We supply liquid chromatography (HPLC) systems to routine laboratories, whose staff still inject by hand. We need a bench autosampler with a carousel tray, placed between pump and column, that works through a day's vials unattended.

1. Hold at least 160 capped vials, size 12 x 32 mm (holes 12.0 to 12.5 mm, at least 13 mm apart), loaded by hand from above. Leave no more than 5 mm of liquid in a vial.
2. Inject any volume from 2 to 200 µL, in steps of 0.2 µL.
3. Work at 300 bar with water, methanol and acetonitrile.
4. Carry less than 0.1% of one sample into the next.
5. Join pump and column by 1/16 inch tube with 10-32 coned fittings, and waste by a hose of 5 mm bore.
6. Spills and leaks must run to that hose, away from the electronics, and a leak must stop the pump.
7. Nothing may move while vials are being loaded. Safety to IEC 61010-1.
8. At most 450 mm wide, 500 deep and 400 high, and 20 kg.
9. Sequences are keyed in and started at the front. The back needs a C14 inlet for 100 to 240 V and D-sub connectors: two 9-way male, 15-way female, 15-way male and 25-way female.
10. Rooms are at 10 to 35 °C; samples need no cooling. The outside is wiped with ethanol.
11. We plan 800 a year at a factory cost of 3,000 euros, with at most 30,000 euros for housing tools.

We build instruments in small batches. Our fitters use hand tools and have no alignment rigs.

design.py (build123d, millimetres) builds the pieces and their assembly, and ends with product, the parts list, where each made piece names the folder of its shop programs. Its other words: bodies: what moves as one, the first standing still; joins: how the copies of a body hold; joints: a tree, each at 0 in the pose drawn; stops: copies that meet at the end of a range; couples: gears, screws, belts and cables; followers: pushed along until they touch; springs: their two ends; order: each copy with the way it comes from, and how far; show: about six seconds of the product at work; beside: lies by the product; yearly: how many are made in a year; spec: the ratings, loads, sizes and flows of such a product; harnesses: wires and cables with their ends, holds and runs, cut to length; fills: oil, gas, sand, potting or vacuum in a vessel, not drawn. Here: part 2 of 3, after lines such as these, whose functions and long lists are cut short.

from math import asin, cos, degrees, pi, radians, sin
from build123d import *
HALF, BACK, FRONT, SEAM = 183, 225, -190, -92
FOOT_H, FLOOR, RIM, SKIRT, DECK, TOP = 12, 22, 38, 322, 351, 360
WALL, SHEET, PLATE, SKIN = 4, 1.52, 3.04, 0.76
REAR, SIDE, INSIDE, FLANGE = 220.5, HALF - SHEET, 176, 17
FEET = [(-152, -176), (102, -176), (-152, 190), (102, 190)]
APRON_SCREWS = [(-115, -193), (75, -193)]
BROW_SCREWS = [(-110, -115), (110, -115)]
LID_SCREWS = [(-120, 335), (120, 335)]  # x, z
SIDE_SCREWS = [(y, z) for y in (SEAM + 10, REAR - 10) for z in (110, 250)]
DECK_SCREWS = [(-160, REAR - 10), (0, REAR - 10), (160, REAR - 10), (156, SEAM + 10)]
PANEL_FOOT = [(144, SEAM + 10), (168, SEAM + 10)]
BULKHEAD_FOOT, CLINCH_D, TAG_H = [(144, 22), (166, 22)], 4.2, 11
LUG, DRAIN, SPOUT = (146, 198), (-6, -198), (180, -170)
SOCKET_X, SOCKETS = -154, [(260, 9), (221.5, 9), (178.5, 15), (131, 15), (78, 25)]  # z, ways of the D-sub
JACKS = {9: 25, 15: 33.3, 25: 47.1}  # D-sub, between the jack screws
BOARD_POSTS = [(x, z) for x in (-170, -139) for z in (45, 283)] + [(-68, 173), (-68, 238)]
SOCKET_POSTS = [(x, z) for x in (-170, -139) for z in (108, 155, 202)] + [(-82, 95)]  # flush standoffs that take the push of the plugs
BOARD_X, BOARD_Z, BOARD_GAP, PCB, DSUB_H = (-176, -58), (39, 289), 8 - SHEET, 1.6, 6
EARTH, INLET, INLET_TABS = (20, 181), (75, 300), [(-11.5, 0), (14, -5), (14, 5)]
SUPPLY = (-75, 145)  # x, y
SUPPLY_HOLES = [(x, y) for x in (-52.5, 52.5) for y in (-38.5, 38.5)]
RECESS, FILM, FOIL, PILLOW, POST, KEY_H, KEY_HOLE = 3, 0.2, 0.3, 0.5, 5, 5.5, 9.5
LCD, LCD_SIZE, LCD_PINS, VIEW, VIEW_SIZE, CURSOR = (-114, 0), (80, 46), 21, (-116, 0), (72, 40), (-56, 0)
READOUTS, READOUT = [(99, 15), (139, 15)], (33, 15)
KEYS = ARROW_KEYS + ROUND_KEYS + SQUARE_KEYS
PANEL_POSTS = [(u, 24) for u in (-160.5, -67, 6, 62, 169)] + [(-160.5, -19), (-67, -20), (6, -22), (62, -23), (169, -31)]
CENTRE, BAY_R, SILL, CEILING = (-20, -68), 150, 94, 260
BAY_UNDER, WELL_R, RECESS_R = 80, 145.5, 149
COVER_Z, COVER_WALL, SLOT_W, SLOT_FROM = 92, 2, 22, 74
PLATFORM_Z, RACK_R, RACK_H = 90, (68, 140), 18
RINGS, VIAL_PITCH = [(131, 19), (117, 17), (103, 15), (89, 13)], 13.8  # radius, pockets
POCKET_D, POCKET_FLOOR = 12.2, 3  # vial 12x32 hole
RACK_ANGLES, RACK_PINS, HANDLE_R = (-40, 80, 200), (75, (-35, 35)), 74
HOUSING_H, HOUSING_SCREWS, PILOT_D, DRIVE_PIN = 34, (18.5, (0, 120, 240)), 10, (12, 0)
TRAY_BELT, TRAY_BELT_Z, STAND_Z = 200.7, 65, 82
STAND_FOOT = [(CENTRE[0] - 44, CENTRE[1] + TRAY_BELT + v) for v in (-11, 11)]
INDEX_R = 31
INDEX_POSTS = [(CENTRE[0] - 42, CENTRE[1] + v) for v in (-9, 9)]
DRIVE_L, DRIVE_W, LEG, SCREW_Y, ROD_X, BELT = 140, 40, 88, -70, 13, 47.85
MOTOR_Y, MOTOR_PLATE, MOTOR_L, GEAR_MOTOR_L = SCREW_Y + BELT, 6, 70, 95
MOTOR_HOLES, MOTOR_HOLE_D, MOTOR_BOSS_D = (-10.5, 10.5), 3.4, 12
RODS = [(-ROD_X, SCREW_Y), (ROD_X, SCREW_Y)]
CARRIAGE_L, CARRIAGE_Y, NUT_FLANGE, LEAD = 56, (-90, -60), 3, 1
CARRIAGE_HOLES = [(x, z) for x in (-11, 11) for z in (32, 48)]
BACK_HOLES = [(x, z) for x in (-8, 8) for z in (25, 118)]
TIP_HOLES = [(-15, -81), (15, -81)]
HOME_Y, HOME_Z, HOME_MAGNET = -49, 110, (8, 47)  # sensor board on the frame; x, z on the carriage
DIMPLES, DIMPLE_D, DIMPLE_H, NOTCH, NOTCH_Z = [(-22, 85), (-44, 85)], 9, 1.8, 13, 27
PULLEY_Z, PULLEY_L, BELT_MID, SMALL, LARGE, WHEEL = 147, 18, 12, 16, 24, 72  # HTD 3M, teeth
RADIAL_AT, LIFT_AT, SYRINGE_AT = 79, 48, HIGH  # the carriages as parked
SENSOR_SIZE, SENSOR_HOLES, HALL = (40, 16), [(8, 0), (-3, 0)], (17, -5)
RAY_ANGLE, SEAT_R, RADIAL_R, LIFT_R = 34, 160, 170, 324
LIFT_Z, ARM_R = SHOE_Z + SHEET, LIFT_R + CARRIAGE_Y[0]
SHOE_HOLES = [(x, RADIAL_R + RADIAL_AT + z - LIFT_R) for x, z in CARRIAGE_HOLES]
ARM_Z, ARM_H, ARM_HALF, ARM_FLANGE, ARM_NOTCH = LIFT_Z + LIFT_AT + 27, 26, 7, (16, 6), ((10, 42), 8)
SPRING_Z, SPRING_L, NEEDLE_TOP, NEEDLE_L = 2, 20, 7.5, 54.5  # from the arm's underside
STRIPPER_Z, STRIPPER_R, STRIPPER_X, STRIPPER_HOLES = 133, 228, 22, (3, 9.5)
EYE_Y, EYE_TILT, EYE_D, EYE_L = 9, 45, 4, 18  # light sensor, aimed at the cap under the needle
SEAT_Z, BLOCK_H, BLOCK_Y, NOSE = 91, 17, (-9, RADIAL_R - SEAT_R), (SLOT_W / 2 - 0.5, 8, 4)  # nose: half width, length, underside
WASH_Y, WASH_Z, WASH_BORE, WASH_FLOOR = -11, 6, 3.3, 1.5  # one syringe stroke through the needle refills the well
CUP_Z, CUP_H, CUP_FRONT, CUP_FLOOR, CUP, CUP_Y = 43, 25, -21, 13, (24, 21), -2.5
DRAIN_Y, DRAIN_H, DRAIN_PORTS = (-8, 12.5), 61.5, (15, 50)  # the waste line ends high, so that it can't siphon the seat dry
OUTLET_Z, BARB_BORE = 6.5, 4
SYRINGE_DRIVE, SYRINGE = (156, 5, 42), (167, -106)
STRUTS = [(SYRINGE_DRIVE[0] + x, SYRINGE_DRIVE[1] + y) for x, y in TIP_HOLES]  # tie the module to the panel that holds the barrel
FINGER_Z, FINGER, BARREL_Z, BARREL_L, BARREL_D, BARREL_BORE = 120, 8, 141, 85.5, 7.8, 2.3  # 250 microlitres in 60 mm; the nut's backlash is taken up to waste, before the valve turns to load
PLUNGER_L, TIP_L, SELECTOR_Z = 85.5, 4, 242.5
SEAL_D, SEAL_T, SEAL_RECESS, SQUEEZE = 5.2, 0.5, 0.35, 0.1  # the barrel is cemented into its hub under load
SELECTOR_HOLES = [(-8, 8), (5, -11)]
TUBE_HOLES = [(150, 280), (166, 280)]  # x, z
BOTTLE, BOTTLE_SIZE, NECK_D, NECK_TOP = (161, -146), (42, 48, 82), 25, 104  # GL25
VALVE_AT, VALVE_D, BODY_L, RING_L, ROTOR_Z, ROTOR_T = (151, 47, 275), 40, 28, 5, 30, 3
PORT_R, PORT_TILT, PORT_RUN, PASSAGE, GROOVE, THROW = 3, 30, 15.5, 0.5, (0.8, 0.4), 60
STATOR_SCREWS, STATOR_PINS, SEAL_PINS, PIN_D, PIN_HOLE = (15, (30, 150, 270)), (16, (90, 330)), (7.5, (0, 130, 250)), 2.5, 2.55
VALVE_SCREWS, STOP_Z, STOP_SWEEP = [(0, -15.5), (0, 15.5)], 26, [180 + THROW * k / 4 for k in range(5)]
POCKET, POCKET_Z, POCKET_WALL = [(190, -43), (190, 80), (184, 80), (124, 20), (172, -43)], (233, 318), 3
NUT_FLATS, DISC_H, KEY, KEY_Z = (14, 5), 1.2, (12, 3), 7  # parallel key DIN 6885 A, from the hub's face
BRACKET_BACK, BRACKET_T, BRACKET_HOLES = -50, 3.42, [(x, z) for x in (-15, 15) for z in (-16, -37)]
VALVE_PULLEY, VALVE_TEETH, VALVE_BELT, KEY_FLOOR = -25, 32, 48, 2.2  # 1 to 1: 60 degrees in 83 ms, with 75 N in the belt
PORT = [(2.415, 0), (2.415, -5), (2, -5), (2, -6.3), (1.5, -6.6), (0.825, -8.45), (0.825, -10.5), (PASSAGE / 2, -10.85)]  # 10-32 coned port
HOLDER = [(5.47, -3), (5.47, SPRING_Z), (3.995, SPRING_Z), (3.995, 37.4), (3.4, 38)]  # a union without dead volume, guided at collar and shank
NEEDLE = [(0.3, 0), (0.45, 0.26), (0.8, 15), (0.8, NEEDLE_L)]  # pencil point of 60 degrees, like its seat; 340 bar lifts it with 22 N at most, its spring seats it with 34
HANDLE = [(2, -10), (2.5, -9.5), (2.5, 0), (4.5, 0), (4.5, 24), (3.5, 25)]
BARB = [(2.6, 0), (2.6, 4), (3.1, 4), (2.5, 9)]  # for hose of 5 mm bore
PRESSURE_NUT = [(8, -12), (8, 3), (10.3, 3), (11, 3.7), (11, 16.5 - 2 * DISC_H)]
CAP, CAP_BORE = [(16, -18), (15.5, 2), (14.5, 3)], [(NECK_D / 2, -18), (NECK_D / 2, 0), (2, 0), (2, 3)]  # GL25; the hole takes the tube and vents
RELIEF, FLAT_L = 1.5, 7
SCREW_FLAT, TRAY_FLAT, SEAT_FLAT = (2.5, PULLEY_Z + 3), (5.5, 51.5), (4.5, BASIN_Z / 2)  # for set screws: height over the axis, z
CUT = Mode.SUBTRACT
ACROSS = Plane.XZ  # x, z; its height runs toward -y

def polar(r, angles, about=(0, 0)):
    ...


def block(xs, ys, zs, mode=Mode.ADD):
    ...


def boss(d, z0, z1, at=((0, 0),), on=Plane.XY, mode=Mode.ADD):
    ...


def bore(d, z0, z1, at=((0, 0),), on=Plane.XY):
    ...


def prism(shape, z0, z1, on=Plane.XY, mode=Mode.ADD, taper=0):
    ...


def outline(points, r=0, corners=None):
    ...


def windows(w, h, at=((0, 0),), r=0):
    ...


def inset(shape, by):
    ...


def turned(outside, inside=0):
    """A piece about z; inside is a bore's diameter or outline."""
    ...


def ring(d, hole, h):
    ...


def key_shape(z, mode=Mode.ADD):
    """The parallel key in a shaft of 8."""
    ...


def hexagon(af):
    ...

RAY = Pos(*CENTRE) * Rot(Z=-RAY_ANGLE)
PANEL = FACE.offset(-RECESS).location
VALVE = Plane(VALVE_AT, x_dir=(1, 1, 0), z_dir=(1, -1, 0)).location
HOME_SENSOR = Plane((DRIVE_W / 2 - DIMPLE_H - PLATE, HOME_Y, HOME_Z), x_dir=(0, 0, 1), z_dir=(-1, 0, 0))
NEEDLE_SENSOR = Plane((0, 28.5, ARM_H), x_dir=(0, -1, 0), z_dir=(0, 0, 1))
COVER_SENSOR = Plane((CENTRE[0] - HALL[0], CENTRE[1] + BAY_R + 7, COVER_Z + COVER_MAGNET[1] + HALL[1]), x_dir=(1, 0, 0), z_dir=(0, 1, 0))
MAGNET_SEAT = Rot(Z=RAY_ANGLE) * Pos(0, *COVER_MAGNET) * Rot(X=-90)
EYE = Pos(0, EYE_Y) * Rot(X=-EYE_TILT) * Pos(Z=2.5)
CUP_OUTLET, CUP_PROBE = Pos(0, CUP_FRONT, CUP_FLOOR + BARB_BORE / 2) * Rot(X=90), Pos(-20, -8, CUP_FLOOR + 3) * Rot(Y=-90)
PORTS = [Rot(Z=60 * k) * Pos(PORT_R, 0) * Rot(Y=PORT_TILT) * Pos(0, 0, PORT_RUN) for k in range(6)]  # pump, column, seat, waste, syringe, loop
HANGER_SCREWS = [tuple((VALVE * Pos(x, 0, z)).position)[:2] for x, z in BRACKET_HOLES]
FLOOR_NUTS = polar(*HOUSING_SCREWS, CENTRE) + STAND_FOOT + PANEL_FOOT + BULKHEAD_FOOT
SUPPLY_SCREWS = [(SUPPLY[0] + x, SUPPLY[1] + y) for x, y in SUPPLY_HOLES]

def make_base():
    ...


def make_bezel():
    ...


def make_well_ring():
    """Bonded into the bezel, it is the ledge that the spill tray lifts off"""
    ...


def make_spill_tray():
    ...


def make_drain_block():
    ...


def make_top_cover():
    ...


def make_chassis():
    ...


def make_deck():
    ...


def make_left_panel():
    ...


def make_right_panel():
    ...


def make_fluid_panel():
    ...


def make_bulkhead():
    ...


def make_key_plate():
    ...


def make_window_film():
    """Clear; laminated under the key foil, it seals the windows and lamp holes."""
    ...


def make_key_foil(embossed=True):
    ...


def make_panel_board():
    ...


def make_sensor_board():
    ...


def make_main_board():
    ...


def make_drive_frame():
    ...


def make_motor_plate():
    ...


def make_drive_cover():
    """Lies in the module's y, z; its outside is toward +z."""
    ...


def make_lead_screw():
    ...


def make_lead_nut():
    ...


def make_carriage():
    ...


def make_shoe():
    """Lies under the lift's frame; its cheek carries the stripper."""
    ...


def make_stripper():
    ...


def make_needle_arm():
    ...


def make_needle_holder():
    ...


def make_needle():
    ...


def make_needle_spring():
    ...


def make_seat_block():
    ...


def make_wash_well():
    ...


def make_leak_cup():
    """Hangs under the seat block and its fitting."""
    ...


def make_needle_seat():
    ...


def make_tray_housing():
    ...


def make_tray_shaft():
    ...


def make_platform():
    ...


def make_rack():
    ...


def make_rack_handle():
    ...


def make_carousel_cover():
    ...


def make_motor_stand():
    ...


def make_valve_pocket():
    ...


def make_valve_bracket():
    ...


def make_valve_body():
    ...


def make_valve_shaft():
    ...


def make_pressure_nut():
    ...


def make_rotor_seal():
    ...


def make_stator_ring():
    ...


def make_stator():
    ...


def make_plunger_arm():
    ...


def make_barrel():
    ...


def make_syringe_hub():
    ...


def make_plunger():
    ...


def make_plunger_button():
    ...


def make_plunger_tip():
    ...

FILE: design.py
def bottle_form(by):
    w, d, h = BOTTLE_SIZE
    with BuildPart() as form:
        block((by - w / 2, w / 2 - by), (by - d / 2, d / 2 - by), (by, h - by))
        fillet(form.edges(), 6 - by)
        boss(NECK_D - 2 * by, h - 2, NECK_TOP)
        fillet(form.edges().filter_by(GeomType.CIRCLE).sort_by_distance((0, 0, h - by))[0], 1.5 + by)
    return form.part


def make_bottle():
    with BuildPart() as bottle:
        add(bottle_form(0))
        add(bottle_form(1), mode=CUT)
    return bottle.part


def make_bottle_cap():
    return turned(CAP, CAP_BORE)


# ---- Bought parts

HEADS = {"ISO4762": {3: (5.5, 3), 4: (7, 4), 5: (8.5, 5)}, "ISO7380": {3: (5.7, 1.65), 4: (7.6, 2.2), 5: (9.5, 2.75)}, "ISO7045": {3: (5.6, 2.4), 4: (8, 3.1)}, "TAPPING": {2.9: (5.5, 2.4), 3.5: (6.6, 2.9)}}


def make_bolt(d, length, af=5.5, high=2):
    with BuildPart() as bolt:
        prism(hexagon(af), 0, high)
        boss(d, -length, 0)
    return bolt.part


def make_screw(name):
    kind, size = name.split()
    d, length = map(float, size.lstrip("M").split("x"))
    if kind == "ISO4017":
        return make_bolt(d, length)
    if kind == "ISO10642":
        head = [(d / 2, -0.62 * d), (1.12 * d, 0)]
    else:
        across, high = HEADS[kind][d]
        head = [(d / 2, 0), (across / 2, 0), *([(across / 2, high)] if kind == "ISO4762" else [(across / 2, high / 3), (across / 3.5, high)])]
    with BuildPart() as screw:
        add(turned([(d / 2, -length)] + head))
        drive = windows(0.9 * d, 0.2 * d) + windows(0.2 * d, 0.9 * d) if kind in ("ISO7045", "TAPPING") else hexagon(0.7 * d)
        prism(drive, head[-1][1] - 0.4 * d, head[-1][1], mode=CUT)
    return screw.part


def make_nut(d, af, h):
    with BuildPart() as nut:
        prism(hexagon(af), 0, h)
        bore(d, 0, h)
    return nut.part


def race(r):
    """Where the two rings of a ball bearing meet."""
    return [(r, 0), (r, 2), (r + 0.4, 2), (r + 0.4, 3), (r, 3), (r, 5)]


def make_motor(d, length, shaft=6):
    with BuildPart() as motor:
        boss(d, -length, 0)
        boss(10.8, 0, 2)
        bore(shaft + 0.1, -6, 2)
        bore(3, -6, 0, [(x, 0) for x in MOTOR_HOLES])
        block((-3, 3), (-8, 8), (-length - 6, -length))  # socket for motor and encoder
    return motor.part


def make_motor_shaft():
    with BuildPart() as shaft:
        boss(6, -6, 26)
        block((2.5, 3), (-3, 3), (5, 26), CUT)
    return shaft.part


def make_keyed_shaft():
    with BuildPart() as shaft:
        boss(8, -6, VALVE_PULLEY - BRACKET_BACK)
        key_shape(VALVE_PULLEY - BRACKET_BACK - KEY_Z)
    return shaft.part


def make_key():
    with BuildPart() as key:
        key_shape(KEY_Z)
    return key.part


def tip_r(teeth):
    return 3 * teeth / (2 * pi) - 0.28


def make_pulley(teeth, hole, hub, keyed=False):
    r = tip_r(teeth)
    with BuildPart() as pulley:
        add(turned([(hub / 2, 0), (hub / 2, 6), (r + 1.5, 6), (r + 1.5, 7), (r, 7), (r, 17), (r + 1.5, 17), (r + 1.5, PULLEY_L)], hole))
        bore(1.9, 7, 17, polar(r - 0.3, [360 * k / teeth for k in range(teeth)]))
        bore(3, 0, hub, [(0, 3)], Plane.YZ)
        if keyed:
            block((0, KEY_FLOOR + KEY[1] + 0.2), (-KEY[1] / 2 - 0.01, KEY[1] / 2 + 0.01), (0, PULLEY_L), CUT)
    return pulley.part


def make_belt(teeth, span, pinion=SMALL):
    """Round a pulley at the origin and the motor's at y = span."""
    def loop(more):
        a, b = tip_r(teeth) + more, tip_r(pinion) + more
        turn = degrees(asin((a - b) / span))
        big, small = polar(a, (180 - turn, 270, turn)), polar(b, (turn, 90, 180 - turn), (0, span))
        with BuildSketch() as shape:
            with BuildLine():
                ThreePointArc(*big)
                Line(big[2], small[0])
                ThreePointArc(*small)
                Line(small[2], big[0])
            make_face()
        return shape.sketch

    with BuildPart() as belt:
        prism(loop(1.3) - loop(0), -4.5, 4.5)
    return belt.part


def make_fitting(hole=PASSAGE):
    """10-32 nut and ferrule on the end of a 1/16 in tube."""
    with BuildPart() as fitting:
        add(turned([(0.8, -10.5), (0.8, -8.45), *PORT[5:3:-1], (1.5, -4.5), (PORT[0][0], -4.5), (PORT[0][0], 2)]))
        prism(hexagon(6.35), 2, 8)
        bore(hole, -11, 8)
    return fitting.part


def make_barb():
    with BuildPart() as barb:
        add(make_bolt(8, 8, 11, 4))
        add(Pos(Z=4) * turned(BARB))
        bore(BARB_BORE, -8, 13)
    return barb.part


def make_elbow():
    """Its stud rises from z = 0, its barb points to -y."""
    z = OUTLET_Z - FOOT_H
    with BuildPart() as elbow:
        prism(windows(11, 11, r=2), z - 4.5, 0)
        boss(8, 0, 12)
        add(Pos(0, -5.5, z) * Rot(X=90) * turned(BARB))
        bore(BARB_BORE + 0.5, z - 2.5, 12)
        bore(BARB_BORE, 0, 15, [(0, z)], ACROSS)
    return elbow.part


def make_leak_sensor():
    with BuildPart() as sensor:
        add(make_bolt(5, 8, 8, 5))
        boss(4, -20, -8)
    return sensor.part


def make_selector():
    """Three-way solenoid valve with 1/4-28 ports; its back lies on z = 0."""
    with BuildPart() as valve:
        block((-11, 11), (-11, 11), (0, 26))
        block((1, 9), (-15, -11), (0, 7))
        boss(16, -28, 0)
        bore(3, 0, 6, SELECTOR_HOLES)
        bore(6.35, 19, 26)
        for side in (-1, 1):
            bore(6.35, 4 * side, 11 * side, [(0, SEAM - SYRINGE[1])], ACROSS)
        bore(1.5, -4, 4, [(0, SEAM - SYRINGE[1])], ACROSS)
    return valve.part


def make_supply():
    with BuildPart() as supply:
        block((-64.5, 47.5), (-48.5, 48.5), (0, 30))
        block((47.5, 64.5), (-48.5, 48.5), (0, 17))
        boss(6.6, 17, 19.5, [(56, 9.5 * k - 40.75) for k in range(7)])
        bore(3, 0, 3, SUPPLY_HOLES)
    return supply.part


def make_inlet():
    """C14 with fuse drawer and switch."""
    with BuildPart() as inlet:
        prism(windows(51.5, 31, r=2), 0, 3)
        prism(windows(47.1, 27.1, r=2.3), -24, 0)
        prism(outline([(-13, -8), (13, -8), (14.3, -1.6), (-14.3, -1.6)]), -4, 4, Plane.YZ)  # snaps
        prism(outline([(-22, -12), (-10, -12), (-5, -7), (-5, 7), (-10, 12), (-22, 12)]), -13.5, 3, mode=CUT)
        prism(windows(4, 2, [(-15.5, -7), (-15.5, 7), (-11.5, 0)]), -13.5, 1.5)
        prism(windows(4.8, 0.8, INLET_TABS), -32, -24)
        prism(windows(13, 19.2, [(14, 0)]), -6, 3, mode=CUT)
        prism(windows(8, 24, [(0.5, 0)]) - windows(7, 23, [(0.5, 0)]), 1.5, 3, mode=CUT)
    return inlet.part


def make_dsub(ways, male):
    jacks, half = [(0, side * JACKS[ways] / 2) for side in (-1, 1)], JACKS[ways] / 2 - 3.5
    shell = outline([(-4.3, -half), (4.3, 1.5 - half), (4.3, half - 1.5), (-4.3, half)], 2.5)
    contacts = [(1.42 if k % 2 else -1.42, 1.385 * (k - ways // 2)) for k in range(ways)]
    with BuildPart() as dsub:
        prism(windows(12.5, JACKS[ways] + 5.8, r=1), 0, DSUB_H + 0.8)
        prism(shell, DSUB_H, DSUB_H + 6.8)
        for jack in jacks:
            prism(Pos(*jack) * hexagon(4.75), DSUB_H, DSUB_H + 5.6)
        bore(2.8, DSUB_H, DSUB_H + 5.6, jacks)
        if male:
            prism(inset(shell, 0.4), DSUB_H + 0.8, DSUB_H + 6.8, mode=CUT)
        boss(1, DSUB_H, DSUB_H + 6.8 - male, contacts, mode=Mode.ADD if male else CUT)
    return dsub.part


def make_rocker():
    with BuildPart() as rocker:
        prism(outline([(-8.2, -3), (8.2, -3), (8.8, 3.2), (0, 1.8), (-8.8, 3.2)]), -6.3, 6.3, Plane.YZ)
    return rocker.part


def make_lcd():
    with BuildPart() as lcd:
        prism(windows(*LCD_SIZE), 0.3, 4.8)
        prism(windows(15, 2.5, [(0, -LCD_PINS), (0, LCD_PINS)]), 0, 0.3)  # foot and pin strip
    return lcd.part


def make_tag():
    with BuildPart() as tag:
        boss(8, 0, 2)
        prism(windows(6.3, 0.8), 2, TAG_H)
    return tag.part


def make_tie_mount():
    with BuildPart() as mount:
        prism(windows(19, 19, r=2), 0, 1.5)
        prism(windows(8, 6), 1.5, 4.5)
        prism(windows(4, 6), 1.5, 3.2, mode=CUT)
    return mount.part


def make_unit(w, d, h, hole=0, at=((0, 0),), floor=0):
    """The plain case of a display, sensor or switch."""
    with BuildPart() as unit:
        prism(windows(w, d), 0, h)
        if hole:
            bore(hole, floor, h, at)
    return unit.part


# ---- Places

FLIP, TO_FRONT, TO_BACK, TO_RIGHT, TO_LEFT = Rot(X=180), Rot(X=90), Rot(X=-90), Rot(Y=90), Rot(Y=-90)
RADIAL, LIFT, DOSER = RAY * Pos(0, RADIAL_R, FLOOR) * TO_BACK, RAY * Pos(0, LIFT_R, LIFT_Z), Pos(*SYRINGE_DRIVE)
DRIVES = [RADIAL, LIFT, DOSER]
CARRIAGES = [d * Pos(Z=z) for d, z in zip(DRIVES, (RADIAL_AT, LIFT_AT, SYRINGE_AT))]
SPINDLES = [d * Pos(0, SCREW_Y) * Rot(Z=-90) for d in DRIVES]
AXLE, ARM, SEAT_AT = Pos(*CENTRE, FLOOR), RAY * Pos(0, SEAT_R, ARM_Z), RAY * Pos(0, SEAT_R, SEAT_Z)
STAND = Pos(CENTRE[0], CENTRE[1] + TRAY_BELT)
STRIPPER, CUP_AT, DRAIN_AT, COVER_AT = RAY * Pos(0, SEAT_R, STRIPPER_Z), RAY * Pos(0, SEAT_R, CUP_Z), Pos(*DRAIN, FOOT_H + WALL), RAY * Pos(Z=COVER_Z)
LEAK_PORT, WASTE_PORT = [DRAIN_AT * Pos(0, DRAIN_Y[1], z) * TO_BACK for z in DRAIN_PORTS]
BARBS = [CUP_AT * CUP_OUTLET, LEAK_PORT]
SENSORS = [d * HOME_SENSOR.location for d in DRIVES] + [ARM * NEEDLE_SENSOR.location, COVER_SENSOR.location]
MOTORS = [d * Pos(0, MOTOR_Y, DRIVE_L - PLATE) for d in DRIVES] + [STAND * Pos(Z=STAND_Z + PLATE) * FLIP, VALVE * Pos(0, VALVE_BELT, BRACKET_BACK)]
PINIONS = [d * Pos(0, MOTOR_Y, PULLEY_Z) * Rot(Z=90) for d in DRIVES] + [STAND * Pos(Z=TRAY_BELT_Z + BELT_MID) * FLIP, VALVE * Pos(0, VALVE_BELT, VALVE_PULLEY) * FLIP]
PULLEYS = [s * Pos(Z=PULLEY_Z) for s in SPINDLES] + [VALVE * Pos(Z=VALVE_PULLEY) * FLIP]
WHEEL_AT = Pos(*CENTRE, TRAY_BELT_Z + BELT_MID) * FLIP
SET_ON = [*[SCREW_FLAT[0]] * 4, KEY_FLOOR + KEY[1], *[SCREW_FLAT[0]] * 3, KEY_FLOOR + KEY[1], TRAY_FLAT[0]]  # the flat or key under each pulley's set screw
RACKS = [Pos(*CENTRE, PLATFORM_Z + PLATE) * Rot(Z=a) for a in RACK_ANGLES]
VIALS = [RACKS[0] * Pos(r, 0, POCKET_FLOOR) for r, _ in RINGS[::2]] + [rack * Pos(RINGS[0][0], 0, POCKET_FLOOR) for rack in RACKS[1:]]
STATOR_AT = VALVE * Pos(Z=BODY_L + RING_L)
FITTINGS = [STATOR_AT * p for p in PORTS] + [ARM * Pos(Z=HOLDER[-1][1]), SEAT_AT * FLIP]
SELECTOR = Pos(SYRINGE[0], SEAM, SELECTOR_Z) * TO_FRONT
TUBE_NUTS = [Pos(*SYRINGE, SELECTOR_Z + 11), SELECTOR * Pos(Z=26), WASTE_PORT]
COLUMN_END, PUMP_END = Pos(111, -201, 11) * Rot(Y=15), Pos(179, -12, POCKET_Z[0] + 3.175) * TO_FRONT
INLET_AT, SUPPLY_AT = Pos(INLET[0], REAR, INLET[1]) * TO_BACK, Pos(*SUPPLY, DECK - SHEET) * FLIP
BOARD_Y = REAR - SHEET - BOARD_GAP
EARTH_STACK = [Pos(EARTH[0], REAR - SHEET - 6.1 * k, EARTH[1]) * TO_FRONT for k in range(3)]  # stud, incoming earth and supply's earth each have a washer and nut of their own
DSUBS = [Pos(SOCKET_X, BOARD_Y, z) * TO_BACK for z, _ in SOCKETS]
TIES = [  # the bundle runs along x
    *[Pos(x, REAR - SHEET, z) * TO_FRONT * Rot(Z=a) for x, z, a in ((-30, 225, 0), (55, 130, 90), (-30, 275, 0), (20, 262, 90))],
    *[Pos(x, y, z) * Rot(Z=90) for x, y, z in ((40, 130, FLOOR), (-90, 60, FLOOR), (-110, 10, CEILING + WALL))],
    Pos(100, -30, CEILING + WALL), Pos(70, 25, FLOOR), Pos(146, SYRINGE_DRIVE[1] + PLATE, 110) * TO_BACK * Rot(Z=90), LIFT * Pos(-10, -PLATE, 20) * TO_FRONT,
    Pos(146, SYRINGE_DRIVE[1] + PLATE, 190) * TO_BACK * Rot(Z=90), Pos(105, -45, FLOOR) * Rot(Z=65), Pos(0, -30, CEILING + WALL),
    Pos(-30, REAR - SHEET, 125) * TO_FRONT, CARRIAGES[1] * Pos(-19.5, -75, 44) * TO_LEFT, Pos(30, -85, FLOOR) * Rot(Z=75)]
SHEET_NUTS = [  # 18 in the chassis, 3 in the fluid panel, 2 in the deck
    *[Pos(x, y, FLOOR - SHEET) * FLIP for x, y in FLOOR_NUTS], *[Pos(x, y, DECK - 2 * SHEET) * FLIP for x, y in DECK_SCREWS[:3]], *[Pos(x, REAR - SHEET, z) * TO_FRONT for x, z in LID_SCREWS],
    *[Pos(SHEET - SIDE, y, z) * TO_RIGHT for y, z in SIDE_SCREWS[2:]], *[Pos(SIDE - SHEET, y, z) * TO_LEFT for y, z in SIDE_SCREWS[::-1]],
    Pos(*DECK_SCREWS[3], DECK - 2 * SHEET) * FLIP, *[Pos(x, y, DECK - SHEET) * FLIP for x, y in BROW_SCREWS]]
FLOOR_TAGS, PANEL_TAGS = [Pos(x, 105, FLOOR) for x in (-150, 160)], [Pos(-SIDE, 65, 100) * TO_RIGHT, Pos(SIDE, 65, 100) * TO_LEFT]
START_KEY, BOTTLE_AT = PANEL * Pos(*KEYS[-1], -POST), Pos(*BOTTLE, FOOT_H + WALL)
BOND = LIFT * Pos(BACK_HOLES[-1][0], 0, BACK_HOLES[-1][1]) * TO_BACK  # grounds the lift, which rides on lined bushes

SCREWS = {  # screws and nuts on turning or travelling parts are set with thread locker
    "Foot screw": ("ISO7045 M4x20", [Pos(x, y, 6) * FLIP for x, y in FEET]),
    "Apron screw": ("TAPPING 3.5x13", [Pos(x, y, RIM - WALL) * FLIP for x, y in APRON_SCREWS]),
    "Brow screw": ("ISO10642 M3x12", [Pos(x, y, TOP) for x, y in BROW_SCREWS]),
    "Lid screw": ("ISO7380 M3x8", [Pos(x, BACK, z) * TO_BACK for x, z in LID_SCREWS]),
    "Side screw": ("ISO7380 M3x5", [Pos(HALF, y, z) * TO_RIGHT for y, z in SIDE_SCREWS] + [Pos(-HALF, y, z) * TO_LEFT for y, z in SIDE_SCREWS[2:]]),
    "Bezel screw": ("TAPPING 2.9x9.5", [Pos(-HALF, y, z) * TO_LEFT for y, z in SIDE_SCREWS[:2]] + [Pos(LUG[0], SEAM, LUG[1]) * TO_FRONT]),
    "Deck screw": ("ISO7045 M3x5", [Pos(x, y, DECK) for x, y in DECK_SCREWS]),
    "Supply screw": ("ISO7045 M3x4", [Pos(x, y, DECK + 0.5) for x, y in SUPPLY_SCREWS]),  # may enter the supply by 2 at most
    "Hanger screw": ("ISO4762 M3x6", [Pos(x, y, DECK) for x, y in HANGER_SCREWS]),
    "Floor screw": ("ISO4762 M3x6", [Pos(x, y, FLOOR + PLATE) for x, y in STAND_FOOT + BULKHEAD_FOOT] + [Pos(x, y, FLOOR + SHEET) for x, y in PANEL_FOOT]),
    "Frame screw": ("ISO4762 M3x6", [d * Pos(x, t, z) * TO_BACK for d, t in ((RADIAL, SHEET), (DOSER, PLATE)) for x, z in BACK_HOLES]),
    "Strut screw": ("ISO4762 M3x25", [Pos(x, y, FLOOR - SHEET) * FLIP for x, y in STRUTS]),
    "Bond screw": ("ISO4762 M3x5", [BOND * Pos(Z=0.8)]),
    "Rod screw": ("ISO4762 M3x16", [d * Pos(x, y, DRIVE_L + MOTOR_PLATE) for d in DRIVES for x, y in RODS]),
    "Rod end screw": ("ISO10642 M3x10", [d * Pos(x, y) * FLIP for d in DRIVES for x, y in RODS]),
    "Motor screw": ("ISO4762 M3x14", [m * Pos(x, 0, PLATE + MOTOR_PLATE) for m in MOTORS[:3] for x in MOTOR_HOLES]),
    "Gear motor screw": ("ISO7380 M3x8", [MOTORS[3] * Pos(x, 0, PLATE) for x in MOTOR_HOLES]),
    "Valve motor screw": ("ISO4017 M3x8", [MOTORS[4] * Pos(x, 0, BRACKET_T) for x in MOTOR_HOLES]),  # a spanner reaches under the pulley
    "Cover screw": ("ISO7045 M3x4", [d * Pos(DRIVE_W / 2 - DIMPLE_H + SKIN, y, z) * TO_RIGHT for d in DRIVES for y, z in DIMPLES]),
    "Carriage screw": ("ISO4762 M4x12", [c * Pos(x, CARRIAGE_Y[0] - t, z) * TO_FRONT for c, t, first in zip(CARRIAGES, (SHEET + PLATE, 6, 5), (0, 0, 2)) for x, z in CARRIAGE_HOLES[first:]]),
    "Stripper screw": ("ISO4762 M3x8", [RAY * Pos(STRIPPER_X + SHEET, STRIPPER_R, STRIPPER_Z + z) * TO_RIGHT for z in STRIPPER_HOLES]),
    "Seat screw": ("ISO4762 M3x22", [RADIAL * Pos(x, y, -19) * FLIP for x, y in TIP_HOLES]),
    "Housing screw": ("ISO4762 M3x8", [AXLE * Pos(x, y, 5) for x, y in polar(*HOUSING_SCREWS)]),
    "Axle screw": ("ISO7380 M5x10", [AXLE * Pos(Z=-1.7) * FLIP]),
    "Seat clamp screw": ("ISO4762 M3x16", [SEAT_AT * Pos(SEAT_FLAT[0] + 16, 0, SEAT_FLAT[1]) * TO_RIGHT]),
    "Cup screw": ("ISO4762 M4x12", [RADIAL * Pos(x, y, PLATE) for x, y in SHOE_HOLES[1::2]]),
    "Sensor board screw": ("ISO7045 M3x5", [s * Pos(u, v, PCB) for s in SENSORS[:4] for u, v in SENSOR_HOLES]),
    "Bay screw": ("TAPPING 2.9x6.5", [SENSORS[4] * Pos(u, v, PCB) for u, v in SENSOR_HOLES]),
    "Sensor screw": ("ISO7045 M3x12", [Pos(x, y, FLOOR - SHEET + 32) for x, y in INDEX_POSTS]),
    "Stator screw": ("ISO4762 M4x20", [STATOR_AT * Pos(x, y, 8) for x, y in polar(*STATOR_SCREWS)]),
    "Valve screw": ("ISO4762 M4x12", [VALVE * Pos(x, y, -POCKET_WALL - BRACKET_T) * FLIP for x, y in VALVE_SCREWS]),
    "Selector screw": ("ISO4762 M3x6", [SELECTOR * Pos(x, y, -SHEET) * FLIP for x, y in SELECTOR_HOLES]),
    "Panel screw": ("ISO7045 M3x5", [PANEL * Pos(u, v, -POST - PCB) * FLIP for u, v in PANEL_POSTS]),
    "Socket screw": ("ISO7045 M3x6", [Pos(x, BOARD_Y - PCB, z) * TO_FRONT for x, z in SOCKET_POSTS]),
    "Board screw": ("ISO4762 M3x14", [Pos(x, REAR, z) * TO_BACK for x, z in BOARD_POSTS]),
    "Earth screw": ("ISO7380 M5x25", [Pos(EARTH[0], REAR + 1.2, EARTH[1]) * TO_BACK]),
}


def each(piece, places):
    return [place * piece for place in places]


def screws(name):
    return each(make_screw(SCREWS[name][0]), SCREWS[name][1])


if __name__ == "__main__":
    assembly = Compound(children=[
        Pos() * make_base(),  # Base-1
        Pos() * make_bezel(),  # Bezel-1
        Pos(*CENTRE, BAY_UNDER) * make_well_ring(),  # Well ring-1
        Pos(*CENTRE) * make_spill_tray(),  # Spill tray-1
        Pos() * make_top_cover(),  # Top cover-1
        Pos() * make_chassis(),  # Chassis-1
        Pos(Z=DECK - SHEET) * make_deck(),  # Deck-1
        Plane.YZ.offset(-HALF).location * make_left_panel(),  # Left panel-1
        Plane.YZ.offset(SIDE).location * make_right_panel(),  # Right panel-1
        Pos() * make_fluid_panel(),  # Fluid panel-1
        Pos() * make_bulkhead(),  # Bulkhead-1
        *each(ring(6, 3.2, SYRINGE_DRIVE[2] - FLOOR - SHEET), [Pos(*p, FLOOR + SHEET) for p in STRUTS]),  # Strut sleeve
        *each(turned([(11, 0), (12.5, 2), (12.5, FOOT_H)], [(5, 0), (5, 6), (2.25, 6), (2.25, FOOT_H)]), [Pos(*p) for p in FEET]),  # Foot
        *each(turned([(2.7, -0.9), (2.7, 0), (3.95, 0), (3.95, 2)], 4), [Pos(*p, FLOOR) for p in FEET]),  # Clinch nut
        *each(turned([(2.1, -0.9), (2.1, 0), (3.15, 0), (3.15, 1.5)], 3), SHEET_NUTS),  # Sheet nut
        *each(make_tag(), FLOOR_TAGS),  # Floor tag
        *each(make_tag(), PANEL_TAGS),  # Panel tag
        *each(turned([(7, -SHEET - 2), (7, -SHEET), (5, -SHEET), (5, 0), (7, 0), (7, 2)], 7), [Pos(x, SEAM, z) * TO_FRONT for x, z in TUBE_HOLES]),  # Grommet
        Pos(*DRAIN, FOOT_H) * make_elbow(),  # Drain fitting-1
        DRAIN_AT * make_drain_block(),  # Drain block-1
        CUP_AT * make_leak_cup(),  # Leak cup-1
        CUP_AT * CUP_PROBE * make_leak_sensor(),  # Leak sensor-1
        *each(make_barb(), BARBS),  # Hose barb
        PANEL * make_key_plate(),  # Key plate-1
        PANEL * make_window_film(),  # Window film-1
        PANEL * Pos(Z=FILM) * make_key_foil(),  # Key foil-1
        *each(ring(CLINCH_D, 3, POST), [PANEL * Pos(*p) * FLIP for p in PANEL_POSTS]),  # Panel standoff
        PANEL * Pos(Z=-POST - PCB) * make_panel_board(),  # Panel board-1
        PANEL * Pos(*LCD, -POST) * make_lcd(),  # LCD-1
        *each(make_unit(*READOUT, 4.8), [PANEL * Pos(*p, -POST) for p in READOUTS]),  # LED display
        START_KEY * make_unit(6, 6, 3.4, 3.6, floor=2),  # Key switch-1
        START_KEY * Pos(Z=2.25) * ring(3.5, 0, KEY_H - 2.25),  # Key stem-1
        ACROSS.offset(-BOARD_Y).location * make_main_board(),  # Main board-1
        *each(make_sensor_board(), SENSORS),  # Sensor board
        *each(make_dsub(9, True), DSUBS[:2]),  # Serial plug
        DSUBS[2] * make_dsub(15, False),  # Remote socket-1
        DSUBS[3] * make_dsub(15, True),  # Position plug-1
        DSUBS[4] * make_dsub(25, False),  # Relay socket-1
        *each(ring(6, 3.2, BOARD_GAP), [Pos(x, BOARD_Y, z) * TO_BACK for x, z in BOARD_POSTS]),  # Board spacer
        *each(ring(CLINCH_D, 3, BOARD_GAP + SHEET), [Pos(x, REAR, z) * TO_FRONT for x, z in SOCKET_POSTS]),  # Socket standoff
        *each(make_nut(3, 5.5, 2.4), [Pos(x, BOARD_Y - PCB, z) * TO_FRONT for x, z in BOARD_POSTS]),  # Board nut
        SUPPLY_AT * make_supply(),  # Power supply-1
        *each(ring(7, 3.2, 0.5), [Pos(x, y, DECK) for x, y in SUPPLY_SCREWS]),  # Supply washer
        INLET_AT * make_inlet(),  # Mains inlet-1
        INLET_AT * Pos(14, 0, 2) * Rot(X=-9) * make_rocker(),  # Mains rocker-1
        *each(make_nut(5, 8, 4.7), [place * Pos(Z=0.6) for place in EARTH_STACK]),  # Earth nut
        *each(ring(10, 5.3, 0.6), EARTH_STACK),  # Toothed washer
        *each(make_tie_mount(), TIES),  # Tie mount
        *each(ring(15, 5.3, 1.2), [Pos(EARTH[0], REAR, EARTH[1]) * TO_BACK, AXLE * Pos(Z=-1.7)]),  # Large washer
        *each(make_drive_frame(), DRIVES),  # Drive frame
        *each(make_motor_plate(), [d * Pos(Z=DRIVE_L) for d in DRIVES]),  # Motor plate
        *each(make_drive_cover(), [d * Plane.YZ.offset(DRIVE_W / 2).location for d in DRIVES]),  # Drive cover
        *each(make_lead_screw(), SPINDLES),  # Lead screw
        *each(make_carriage(), CARRIAGES),  # Carriage
        *each(make_lead_nut(), [c * Pos(0, SCREW_Y) for c in CARRIAGES]),  # Lead nut
        *each(ring(6, 0, 3), [c * Pos(HOME_MAGNET[0], CARRIAGE_Y[1], HOME_MAGNET[1]) * TO_FRONT for c in CARRIAGES]),  # Home magnet
        *each(turned([(1.5, 12), (1.5, PLATE), (3, PLATE), (3, DRIVE_L - PLATE), (1.5, DRIVE_L - PLATE), (1.5, DRIVE_L - 12)]), [d * Pos(*p) for d in DRIVES for p in RODS]),  # Guide rod
        *each(ring(8, 6.04, 10), [c * Pos(*p, z) for c in CARRIAGES for z in (0, CARRIAGE_L - 10) for p in RODS]),  # Guide bush
        *each(ring(8, 5.01, 3), SPINDLES),  # End bush
        *each(turned([(6.5, 0), (6.5, 5)], race(4.12)), [s * Pos(Z=DRIVE_L) for s in SPINDLES]),  # Screw bearing outer
        *each(turned(race(4.1), 6), [s * Pos(Z=DRIVE_L) for s in SPINDLES]),  # Screw bearing inner
        *each(ring(8, 6.1, 2), [s * Pos(Z=PULLEY_Z - 2) for s in SPINDLES]),  # Pulley spacer
        *each(make_nut(5, 8, 4.7), [s * Pos(Z=PULLEY_Z + PULLEY_L) for s in SPINDLES]),  # Pulley nut
        *each(make_motor(28, MOTOR_L), MOTORS[:3]),  # Motor
        *each(make_motor_shaft(), [m * Rot(Z=90) for m in MOTORS[:3]]),  # Motor shaft
        MOTORS[3] * make_motor(32, GEAR_MOTOR_L),  # Gear motor-1
        MOTORS[3] * make_motor_shaft(),  # Gear motor shaft-1
        MOTORS[4] * make_motor(32, GEAR_MOTOR_L, 8),  # Valve motor-1
        MOTORS[4] * make_keyed_shaft(),  # Valve motor shaft-1
        *each(make_pulley(SMALL, 6, 13), PINIONS[:4]),  # Motor pulley
        *each(make_pulley(LARGE, 6, 14), PULLEYS[:3]),  # Driven pulley
        *each(make_pulley(VALVE_TEETH, 8, 20, True), [PINIONS[4], PULLEYS[3]]),  # Valve pulley
        PULLEYS[3] * make_key(),  # Valve key-1
        WHEEL_AT * make_pulley(WHEEL, 12, 20),  # Tray pulley-1
        *each(turned([(1.5, -4), (1.5, 0)]), [p * Pos(r + 4, 0, 3) * TO_RIGHT for p, r in zip([*PINIONS, *PULLEYS, WHEEL_AT], SET_ON)]),  # Set screw
        *each(make_belt(LARGE, BELT), [d * Pos(0, SCREW_Y, PULLEY_Z + BELT_MID) for d in DRIVES]),  # Belt
        VALVE * Pos(Z=VALVE_PULLEY - BELT_MID) * make_belt(VALVE_TEETH, VALVE_BELT, VALVE_TEETH),  # Valve belt-1
        Pos(*CENTRE, TRAY_BELT_Z) * make_belt(WHEEL, TRAY_BELT),  # Tray belt-1
        LIFT * Pos(Z=-SHEET) * make_shoe(),  # Shoe-1
        STRIPPER * make_stripper(),  # Stripper-1
        STRIPPER * EYE * ring(EYE_D, 0, EYE_L),  # Vial sensor-1
        ARM * make_needle_arm(),  # Needle arm-1
        ARM * make_needle_holder(),  # Needle holder-1

        ARM * Pos(Z=NEEDLE_TOP - NEEDLE_L) * make_needle(),  # Needle-1
        ARM * Pos(Z=SPRING_Z) * make_needle_spring(),  # Needle spring-1
        ARM * Pos(Z=HOLDER[0][1]) * FLIP * make_fitting(2 * NEEDLE[-1][0]),  # Needle fitting-1
        ARM * Pos(Z=ARM_H + 4) * ring(13, 8.1, 3),  # Needle magnet-1
        *each(make_nut(8, 13, 4), [ARM * Pos(Z=ARM_H + z) for z in (0, 7)]),  # Needle nut
        SEAT_AT * make_seat_block(),  # Seat block-1
        SEAT_AT * make_needle_seat(),  # Needle seat-1
        SEAT_AT * Pos(0, WASH_Y, WASH_Z) * make_wash_well(),  # Wash well-1
        AXLE * make_tray_housing(),  # Tray housing-1
        AXLE * make_tray_shaft(),  # Tray shaft-1
        *each(turned([(10.5, 0), (10.5, 5)], race(7.5)), [AXLE, AXLE * Pos(Z=HOUSING_H - 5)]),  # Tray bearing outer
        *each(turned(race(7.48), 12), [AXLE, AXLE * Pos(Z=HOUSING_H - 5)]),  # Tray bearing inner
        AXLE * Pos(Z=HOUSING_H) * ring(14.5, 12.1, 3),  # Tray spacer-1
        AXLE * Pos(Z=-0.5) * ring(14.8, 12.2, 0.5),  # Wave washer-1
        Pos(CENTRE[0] - INDEX_R, CENTRE[1], TRAY_BELT_Z - 9) * ring(6, 0, 3),  # Index magnet-1
        Pos(CENTRE[0] - 36, CENTRE[1], FLOOR - SHEET + 25) * make_unit(20, 26, 7, 3.2, [(-6, -9), (-6, 9)]),  # Index sensor-1
        *each(ring(CLINCH_D, 3, 25), [Pos(*p, FLOOR - SHEET) for p in INDEX_POSTS]),  # Sensor standoff
        STAND * make_motor_stand(),  # Motor stand-1
        Pos(*CENTRE, PLATFORM_Z) * make_platform(),  # Platform-1
        AXLE * Pos(*DRIVE_PIN, 62.7) * ring(3, 0, 8),  # Drive pin-1
        Pos(*CENTRE, PLATFORM_Z + PLATE) * turned([(2.5, -10), (2.5, 0), (10, 0), (10, 4)]),  # Platform screw-1
        *each(ring(4, 0, 8), [rack * Pos(*p, -PLATE) for rack in RACKS for p in polar(*RACK_PINS)]),  # Rack pin
        *each(make_rack(), RACKS),  # Rack
        *each(make_rack_handle(), [rack * Pos(HANDLE_R, 0, RACK_H) for rack in RACKS]),  # Rack handle
        *each(turned([(5.8, 0), (5.8, 22), (4.3, 25), (4.3, 27), (5.5, 27), (5.5, 33), (1.5, 33), (1.5, 32), (3, 32), (3, 25), (4.8, 22), (4.8, 1)]), VIALS),  # Vial
        COVER_AT * make_carousel_cover(),  # Carousel cover-1
        COVER_AT * MAGNET_SEAT * ring(10, 0, 3),  # Cover magnet-1
        Pos() * make_valve_pocket(),  # Valve pocket-1
        VALVE * make_valve_bracket(),  # Valve bracket-1
        *each(ring(8, 4.3, POCKET_WALL), [VALVE * Pos(*p, -POCKET_WALL) for p in VALVE_SCREWS]),  # Valve sleeve
        VALVE * make_valve_body(),  # Valve body-1
        VALVE * make_valve_shaft(),  # Valve shaft-1
        VALVE * make_pressure_nut(),  # Pressure nut-1
        *each(turned([(10, DISC_H - 1.1), (10, DISC_H)], [(5.1, 0), (5.1, 1.1)]), [VALVE * Pos(Z=PRESSURE_NUT[-1][1]), VALVE * Pos(Z=16.5) * FLIP]),  # Disc spring
        VALVE * Pos(Z=16.5) * ring(18, 10, 5.5),  # Thrust bearing-1
        VALVE * Pos(-3, 0, STOP_Z) * TO_LEFT * ring(3, 1.8, 10),  # Stop pin-1
        *each(ring(PIN_D, 0, 10), [VALVE * Pos(*p, 22.3) for p in polar(*SEAL_PINS)]),  # Seal pin
        *each(ring(PIN_D, 0, 16), [VALVE * Pos(*p, BODY_L - 4) for p in polar(*STATOR_PINS)]),  # Stator pin
        VALVE * Pos(Z=ROTOR_Z) * make_rotor_seal(),  # Rotor seal-1
        VALVE * Pos(Z=BODY_L) * make_stator_ring(),  # Stator ring-1
        STATOR_AT * make_stator(),  # Stator-1
        *each(make_fitting(), FITTINGS),  # Fitting
        COLUMN_END * make_fitting(),  # Column fitting-1
        PUMP_END * make_fitting(),  # Pump fitting-1
        Pos(*SYRINGE, FINGER_Z) * make_plunger_arm(),  # Plunger arm-1
        Pos(*SYRINGE, FINGER_Z) * FLIP * turned([(1.5, -12), (1.5, 0), (6, 0), (6, 2.5)]),  # Thumb screw-1
        Pos(*SYRINGE, FINGER_Z + FINGER) * make_plunger_button(),  # Plunger button-1
        Pos(*SYRINGE, FINGER_Z + FINGER + 7) * make_plunger(),  # Plunger-1
        Pos(*SYRINGE, FINGER_Z + FINGER + 7 + PLUNGER_L) * make_plunger_tip(),  # Plunger tip-1
        Pos(*SYRINGE, BARREL_Z) * make_barrel(),  # Syringe barrel-1
        Pos(*SYRINGE, BARREL_Z + BARREL_L + SEAL_T) * make_syringe_hub(),  # Syringe hub-1
        *each(ring(SEAL_D, 1.5, SEAL_T + SQUEEZE), [Pos(*SYRINGE, z - SQUEEZE / 2) for z in (SELECTOR_Z - 4 - SEAL_T, BARREL_Z + BARREL_L)]),  # Syringe seal
        SELECTOR * make_selector(),  # Solenoid valve-1
        *each(turned([(2.5, -7), (2.5, -5.5), (3.175, -5.5), (3.175, 2), (4.5, 2), (4.5, 10)], 0.8), TUBE_NUTS),  # Tube nut
        BOTTLE_AT * Pos(Z=1) * ring(12, 0.8, 12),  # Inlet filter-1
        BOTTLE_AT * make_bottle(),  # Wash bottle-1
        BOTTLE_AT * Pos(Z=NECK_TOP) * make_bottle_cap(),  # Bottle cap-1
        *screws("Foot screw"),  # Foot screw
        *screws("Apron screw"),  # Apron screw
        *screws("Brow screw"),  # Brow screw
        *screws("Lid screw"),  # Lid screw
        *screws("Side screw"),  # Side screw
        *screws("Bezel screw"),  # Bezel screw
        *screws("Deck screw"),  # Deck screw
        *screws("Supply screw"),  # Supply screw
        *screws("Hanger screw"),  # Hanger screw
        *screws("Floor screw"),  # Floor screw
        *screws("Frame screw"),  # Frame screw
        *screws("Strut screw"),  # Strut screw
        *screws("Bond screw"),  # Bond screw
        *screws("Rod screw"),  # Rod screw
        *screws("Rod end screw"),  # Rod end screw
        *screws("Motor screw"),  # Motor screw
        *screws("Gear motor screw"),  # Gear motor screw
        *screws("Valve motor screw"),  # Valve motor screw
        *screws("Cover screw"),  # Cover screw
        *screws("Carriage screw"),  # Carriage screw
        *screws("Stripper screw"),  # Stripper screw
        *screws("Seat screw"),  # Seat screw
        *screws("Housing screw"),  # Housing screw
        *screws("Axle screw"),  # Axle screw
        *screws("Seat clamp screw"),  # Seat clamp screw
        *screws("Cup screw"),  # Cup screw
        *screws("Sensor board screw"),  # Sensor board screw
        *screws("Bay screw"),  # Bay screw
        *screws("Sensor screw"),  # Sensor screw
        *screws("Stator screw"),  # Stator screw
        *screws("Valve screw"),  # Valve screw
        *screws("Selector screw"),  # Selector screw
        *screws("Panel screw"),  # Panel screw
        *screws("Socket screw"),  # Socket screw
        *screws("Board screw"),  # Board screw
        *screws("Earth screw"),  # Earth screw
    ])


# ---- Product

GREY, STEEL, ALU, BENT, SS, A2, PUR = "#d3d4d8 paint", "steel DC01", "aluminium 6061-T6", "aluminium 5052-H32", "stainless steel 316", "stainless steel A2", "cast polyurethane"
UP, DOWN, LEFT, RIGHT, FORE, AFT = [0, 0, 1], [0, 0, -1], [-1, 0, 0], [1, 0, 0], [0, -1, 0], [0, 1, 0]
AXES = {"radial": RADIAL_AT, "lift": LIFT_AT, "syringe": SYRINGE_AT}
TAKEN = {"cover": 50, "rack": 22, "vial": 20, "bottle": 30}  # the lift that frees each
PER_MM = -360 / LEAD * LARGE / SMALL  # degrees at the motor


def at(place, x=0, y=0, z=0):
    return list((place * Pos(x, y, z)).position)


def way(place, x=0, y=0, z=1):
    return list((place * Pos(x, y, z)).position - place.position)


def n(name, first=1, last=None):
    return [f"{name}-{k}" for k in range(first, (last or first) + 1)]


def ones(*names, k=1):
    return [f"{name}-{k}" for name in names]


def thread(male, d, pitch, start, end, x=0, y=0):
    return {"male": male, "d": d, "pitch": pitch, "from": [x, y, start], "to": [x, y, end]}


def made(name, material, finish, **more):
    return {name: {"folder": name.lower().replace(" ", "_"), "material": material, "finish": finish, **more}}


def bought(name, sold_as, material=None, finish=None, grams=None, **more):
    return {name: {"bought": sold_as, **({"material": material, "finish": finish, "grams": grams} if material else {}), **more}}


def pulley(name, teeth, hole, hub, grams, more=""):
    return bought(name, f"timing pulley HTD 3M, {teeth} teeth, 9 mm belt, bore {hole}{more}", "aluminium", "aluminium", grams, threads=[{"male": False, "d": 3, "pitch": 0.5, "from": [hole / 2, 0, 3], "to": [hub / 2, 0, 3]}])


def put(copies, side=None, travel=30):
    return {"put": [copies] if isinstance(copies, str) else copies, **({"from": side, "travel": travel} if side else {})}


def fasten(name, first=1, last=None):
    """Screws that go in the same way."""
    size, places = SCREWS[name]
    return put(n(name, first, last or len(places)), way(places[first - 1]), float(size.split("x")[1]) + 1)


def clinch(*batches):
    return [put(n("Sheet nut", first, last), way(SHEET_NUTS[first - 1]), 5) for first, last in batches]


def group(name, *steps):
    return {"group": name, "steps": list(steps)}


def joint(name, kind, on, place, **more):
    return {"name": name, "type": kind, "on": on, "moves": name, "at": at(place), "axis": way(place), **more}


def fit_pulley(copy, place, screw):
    return [put(copy, way(place), 36), put(f"Set screw-{screw}", way(place, 1, 0, 0), 6)]


def fit_belt(copy):
    return {"put": [copy], "in_place": "wound"}  # an endless belt: it passes the flanges while the motor is slid in


def fit_sensor(k):
    return [put(f"Sensor board-{k}", way(SENSORS[k - 1]), 40), fasten("Sensor board screw", 2 * k - 1, 2 * k)]


def build_drive(k, *more):
    d = DRIVES[k - 1]
    up, down, front = way(d), way(d, z=-1), way(d, 0, -1, 0)
    return [
        group(f"carriage {k}", put(f"Carriage-{k}"), put(f"Home magnet-{k}", way(d, 0, 1, 0)),
              put([f"Lead nut-{k}", *n("Guide bush", 4 * k - 3, 4 * k - 2)], down), put(n("Guide bush", 4 * k - 1, 4 * k), up), put(n("Guide rod", 2 * k - 1, 2 * k), up, 140)),
        group(f"drive {k}", put(f"Drive frame-{k}"), put(f"End bush-{k}", down), put(f"@carriage {k}", front, 50), fasten("Rod end screw", 2 * k - 1, 2 * k), put(f"Lead screw-{k}", up, 145),
              put(ones("Screw bearing outer", "Screw bearing inner", k=k), up, 35), put(f"Motor plate-{k}", up, 35), fasten("Rod screw", 2 * k - 1, 2 * k),
              {"put": ones("Motor", "Motor shaft", k=k), "path": [way(d, z=-28), way(d, -45, 0, 0)]}, fasten("Motor screw", 2 * k - 1, 2 * k), put(f"Pulley spacer-{k}", up),
              *fit_pulley(f"Driven pulley-{k}", PULLEYS[k - 1], k + 5), put(f"Pulley nut-{k}", up, 8), *fit_pulley(f"Motor pulley-{k}", PINIONS[k - 1], k), fit_belt(f"Belt-{k}"), *fit_sensor(k), *more)]


def standing(k):
    """What stands still in a screw module."""
    return ones("Drive frame", "Motor plate", "Drive cover", "End bush", "Screw bearing outer", "Motor", "Belt", "Sensor board", k=k) + [
        c for name in ("Guide rod", "Rod screw", "Rod end screw", "Motor screw", "Cover screw", "Sensor board screw") for c in n(name, 2 * k - 1, 2 * k)]


def sliding(k):
    return ones("Carriage", "Lead nut", "Home magnet", k=k) + n("Guide bush", 4 * k - 3, 4 * k) + n("Carriage screw", 4 * k - 3, min(4 * k, 10))


DC_MOTOR, GEAR_MOTOR = "DC motor 28 mm, 24 V 16 W, 2200 rpm, 0.05 N m, encoder 100 pulses", "planetary gear motor 32 mm, 24 V 20 W, 100 rpm, 1.4 N m, encoder"
VALVE_MOTOR = "planetary gear motor 32 mm, 24 V 30 W, 120 rpm, 1.6 N m, keyed 8 mm shaft, encoder"
MOTOR_THREADS = [thread(False, 3, 0.5, 0, -6, x) for x in MOTOR_HOLES]
MAINS, TACT = "power entry module C14 with 2 A fuse and two-pole switch, prewired, 250 V", "tact switch 6 x 6 x 5.5, 2.6 N"

pieces = {
    **made("Base", PUR, "#c6c7c8 paint"), **made("Bezel", PUR, GREY), **made("Spill tray", "PP", "#d3d4d8 plastic"), **made("Top cover", PUR, GREY), **made("Valve pocket", PUR, GREY),
    **made("Chassis", STEEL, GREY), **made("Deck", STEEL, "zinc steel"), **made("Left panel", BENT, GREY), **made("Right panel", BENT, GREY), **made("Fluid panel", STEEL, GREY),
    **made("Bulkhead", BENT, "aluminium"), **made("Motor stand", BENT, "aluminium"), **made("Valve bracket", "mild steel S235", "zinc steel"),
    **made("Key plate", STEEL, "zinc steel"), **made("Key foil", "PET", "#bcbdc0 plastic", flexible=True), **made("Panel board", "FR4", "green"), **made("Main board", "FR4", "green"),
    **made("Well ring", PUR, "#d3d4d8 plastic"), **made("Window film", "PET", "clear", flexible=True), **made("Sensor board", "FR4", "green"), **made("Drain block", "PP", "white plastic"), **made("Leak cup", "PP", "black plastic"),
    **made("Drive frame", BENT, "aluminium"), **made("Motor plate", ALU, "black anodised aluminium"), **made("Drive cover", BENT, "aluminium"), **made("Carriage", ALU, "aluminium"),
    **made("Lead screw", "stainless steel 303", "stainless steel", threads=[thread(True, 8, LEAD, 4, 100)]), **made("Lead nut", "bronze CuSn12", "bronze", threads=[thread(False, 8, LEAD, -NUT_FLANGE, 13)]),
    **made("Shoe", "stainless steel 304", "stainless steel"), **made("Stripper", ALU, "black anodised aluminium"), **made("Needle arm", ALU, "aluminium"),
    **made("Needle holder", SS, "stainless steel", threads=[thread(True, 8, 1, ARM_H, HOLDER[-1][1])]), **made("Needle", SS, "stainless steel"), **made("Needle spring", "stainless steel 304", "stainless steel"),
    **made("Seat block", "acetal (POM)", "black plastic"), **made("Needle seat", "PEEK", "#c2ad85 plastic"), **made("Wash well", "PEEK", "#c2ad85 plastic"),
    **made("Tray housing", ALU, "aluminium"), **made("Tray shaft", "stainless steel 303", "stainless steel"), **made("Platform", BENT, "black anodised aluminium"),
    **made("Rack", "PP", "#2a2826 plastic", threads=[thread(False, 5, 0.8, RACK_H, RACK_H - 11, HANDLE_R)]), **made("Rack handle", ALU, "black anodised aluminium", threads=[thread(True, 5, 0.8, -RELIEF, HANDLE[0][1])]),
    **made("Carousel cover", "PETG", "#17130f plastic"),
    **made("Valve body", "stainless steel 303", "stainless steel", threads=[thread(False, 22, 1, 0, 16)]), **made("Pressure nut", "bronze CuSn12", "bronze", threads=[thread(True, 22, 1, 3, 14)]),
    **made("Valve shaft", "stainless steel 303", "stainless steel"), **made("Rotor seal", "PEEK", "#c2ad85 plastic"), **made("Stator ring", "stainless steel 303", "stainless steel"), **made("Stator", SS, "stainless steel"),
    **made("Plunger arm", ALU, "black anodised aluminium"), **made("Plunger button", "stainless steel 303", "stainless steel"), **made("Plunger", SS, "stainless steel", set=True), **made("Plunger tip", "PTFE", "white plastic"),
    **made("Syringe barrel", "borosilicate glass 3.3", "clear"), **made("Syringe hub", SS, "stainless steel", threads=[thread(True, 6.35, 0.907, 4.5, 11)]),
    **made("Wash bottle", "HDPE", "#e9e8d8 plastic", threads=[thread(True, NECK_D, 3.5, NECK_TOP - 10, NECK_TOP)]),
    **made("Bottle cap", "PP", "#e9e8d8 plastic", threads=[thread(False, NECK_D, 3.5, -18, 0)]),
    **{name: {"bought": size, "material": A2, "finish": "blackened steel" if name == "Stator screw" else "stainless steel"} for name, (size, _) in SCREWS.items()},
    **{name: {"bought": size, "material": A2} for name, size in {
        "Needle nut": "ISO4035 M8x1", "Set screw": "ISO4026 M3x4", "Rack pin": "ISO2338 4x8", "Drive pin": "ISO2338 3x8", "Seal pin": "ISO2338 2.5x10", "Stator pin": "ISO2338 2.5x16"}.items()},
    **bought("Stop pin", "stainless spring pin 3 x 10", A2, "stainless steel", 0.35),
    **{name: {"bought": size} for name, size in {
        "Clinch nut": "CLINCH M4", "Sheet nut": "CLINCH M3", "Socket standoff": "STANDOFF M3x8", "Supply washer": "ISO7089 M3",
        "Panel standoff": "STANDOFF M3x5", "Sensor standoff": "STANDOFF M3x25", "Board nut": "ISO4032 M3", "Earth nut": "ISO4032 M5", "Pulley nut": "ISO4032 M5",
        "Screw bearing outer": "BEARING 686", "Screw bearing inner": "BEARING 686", "Tray bearing outer": "BEARING 6801", "Tray bearing inner": "BEARING 6801",
        "Index magnet": "MAGNET 6x3", "Home magnet": "MAGNET 6x3", "Cover magnet": "MAGNET 10x3"}.items()},
    **bought("Foot", "rubber foot 25 x 12, screw hole M4", "rubber", "#a9a592 rubber", 7),
    **bought("Drain fitting", "swivel elbow M8 with barb for 5 mm hose", "PP", "#2f6fc0 plastic", 2, threads=[thread(True, 8, 1.25, 0, 12)]),
    **bought("Hose barb", "hose barb fitting M8 for 5 mm hose", "PP", "white plastic", 1, threads=[thread(True, 8, 1.25, 0, -8)]),
    **bought("Leak sensor", "thermistor leak probe M5, 5 V, with leads", SS, "stainless steel", 4, threads=[thread(True, 5, 0.8, 0, -8)]),  # wet outside a wash, it stops the pump
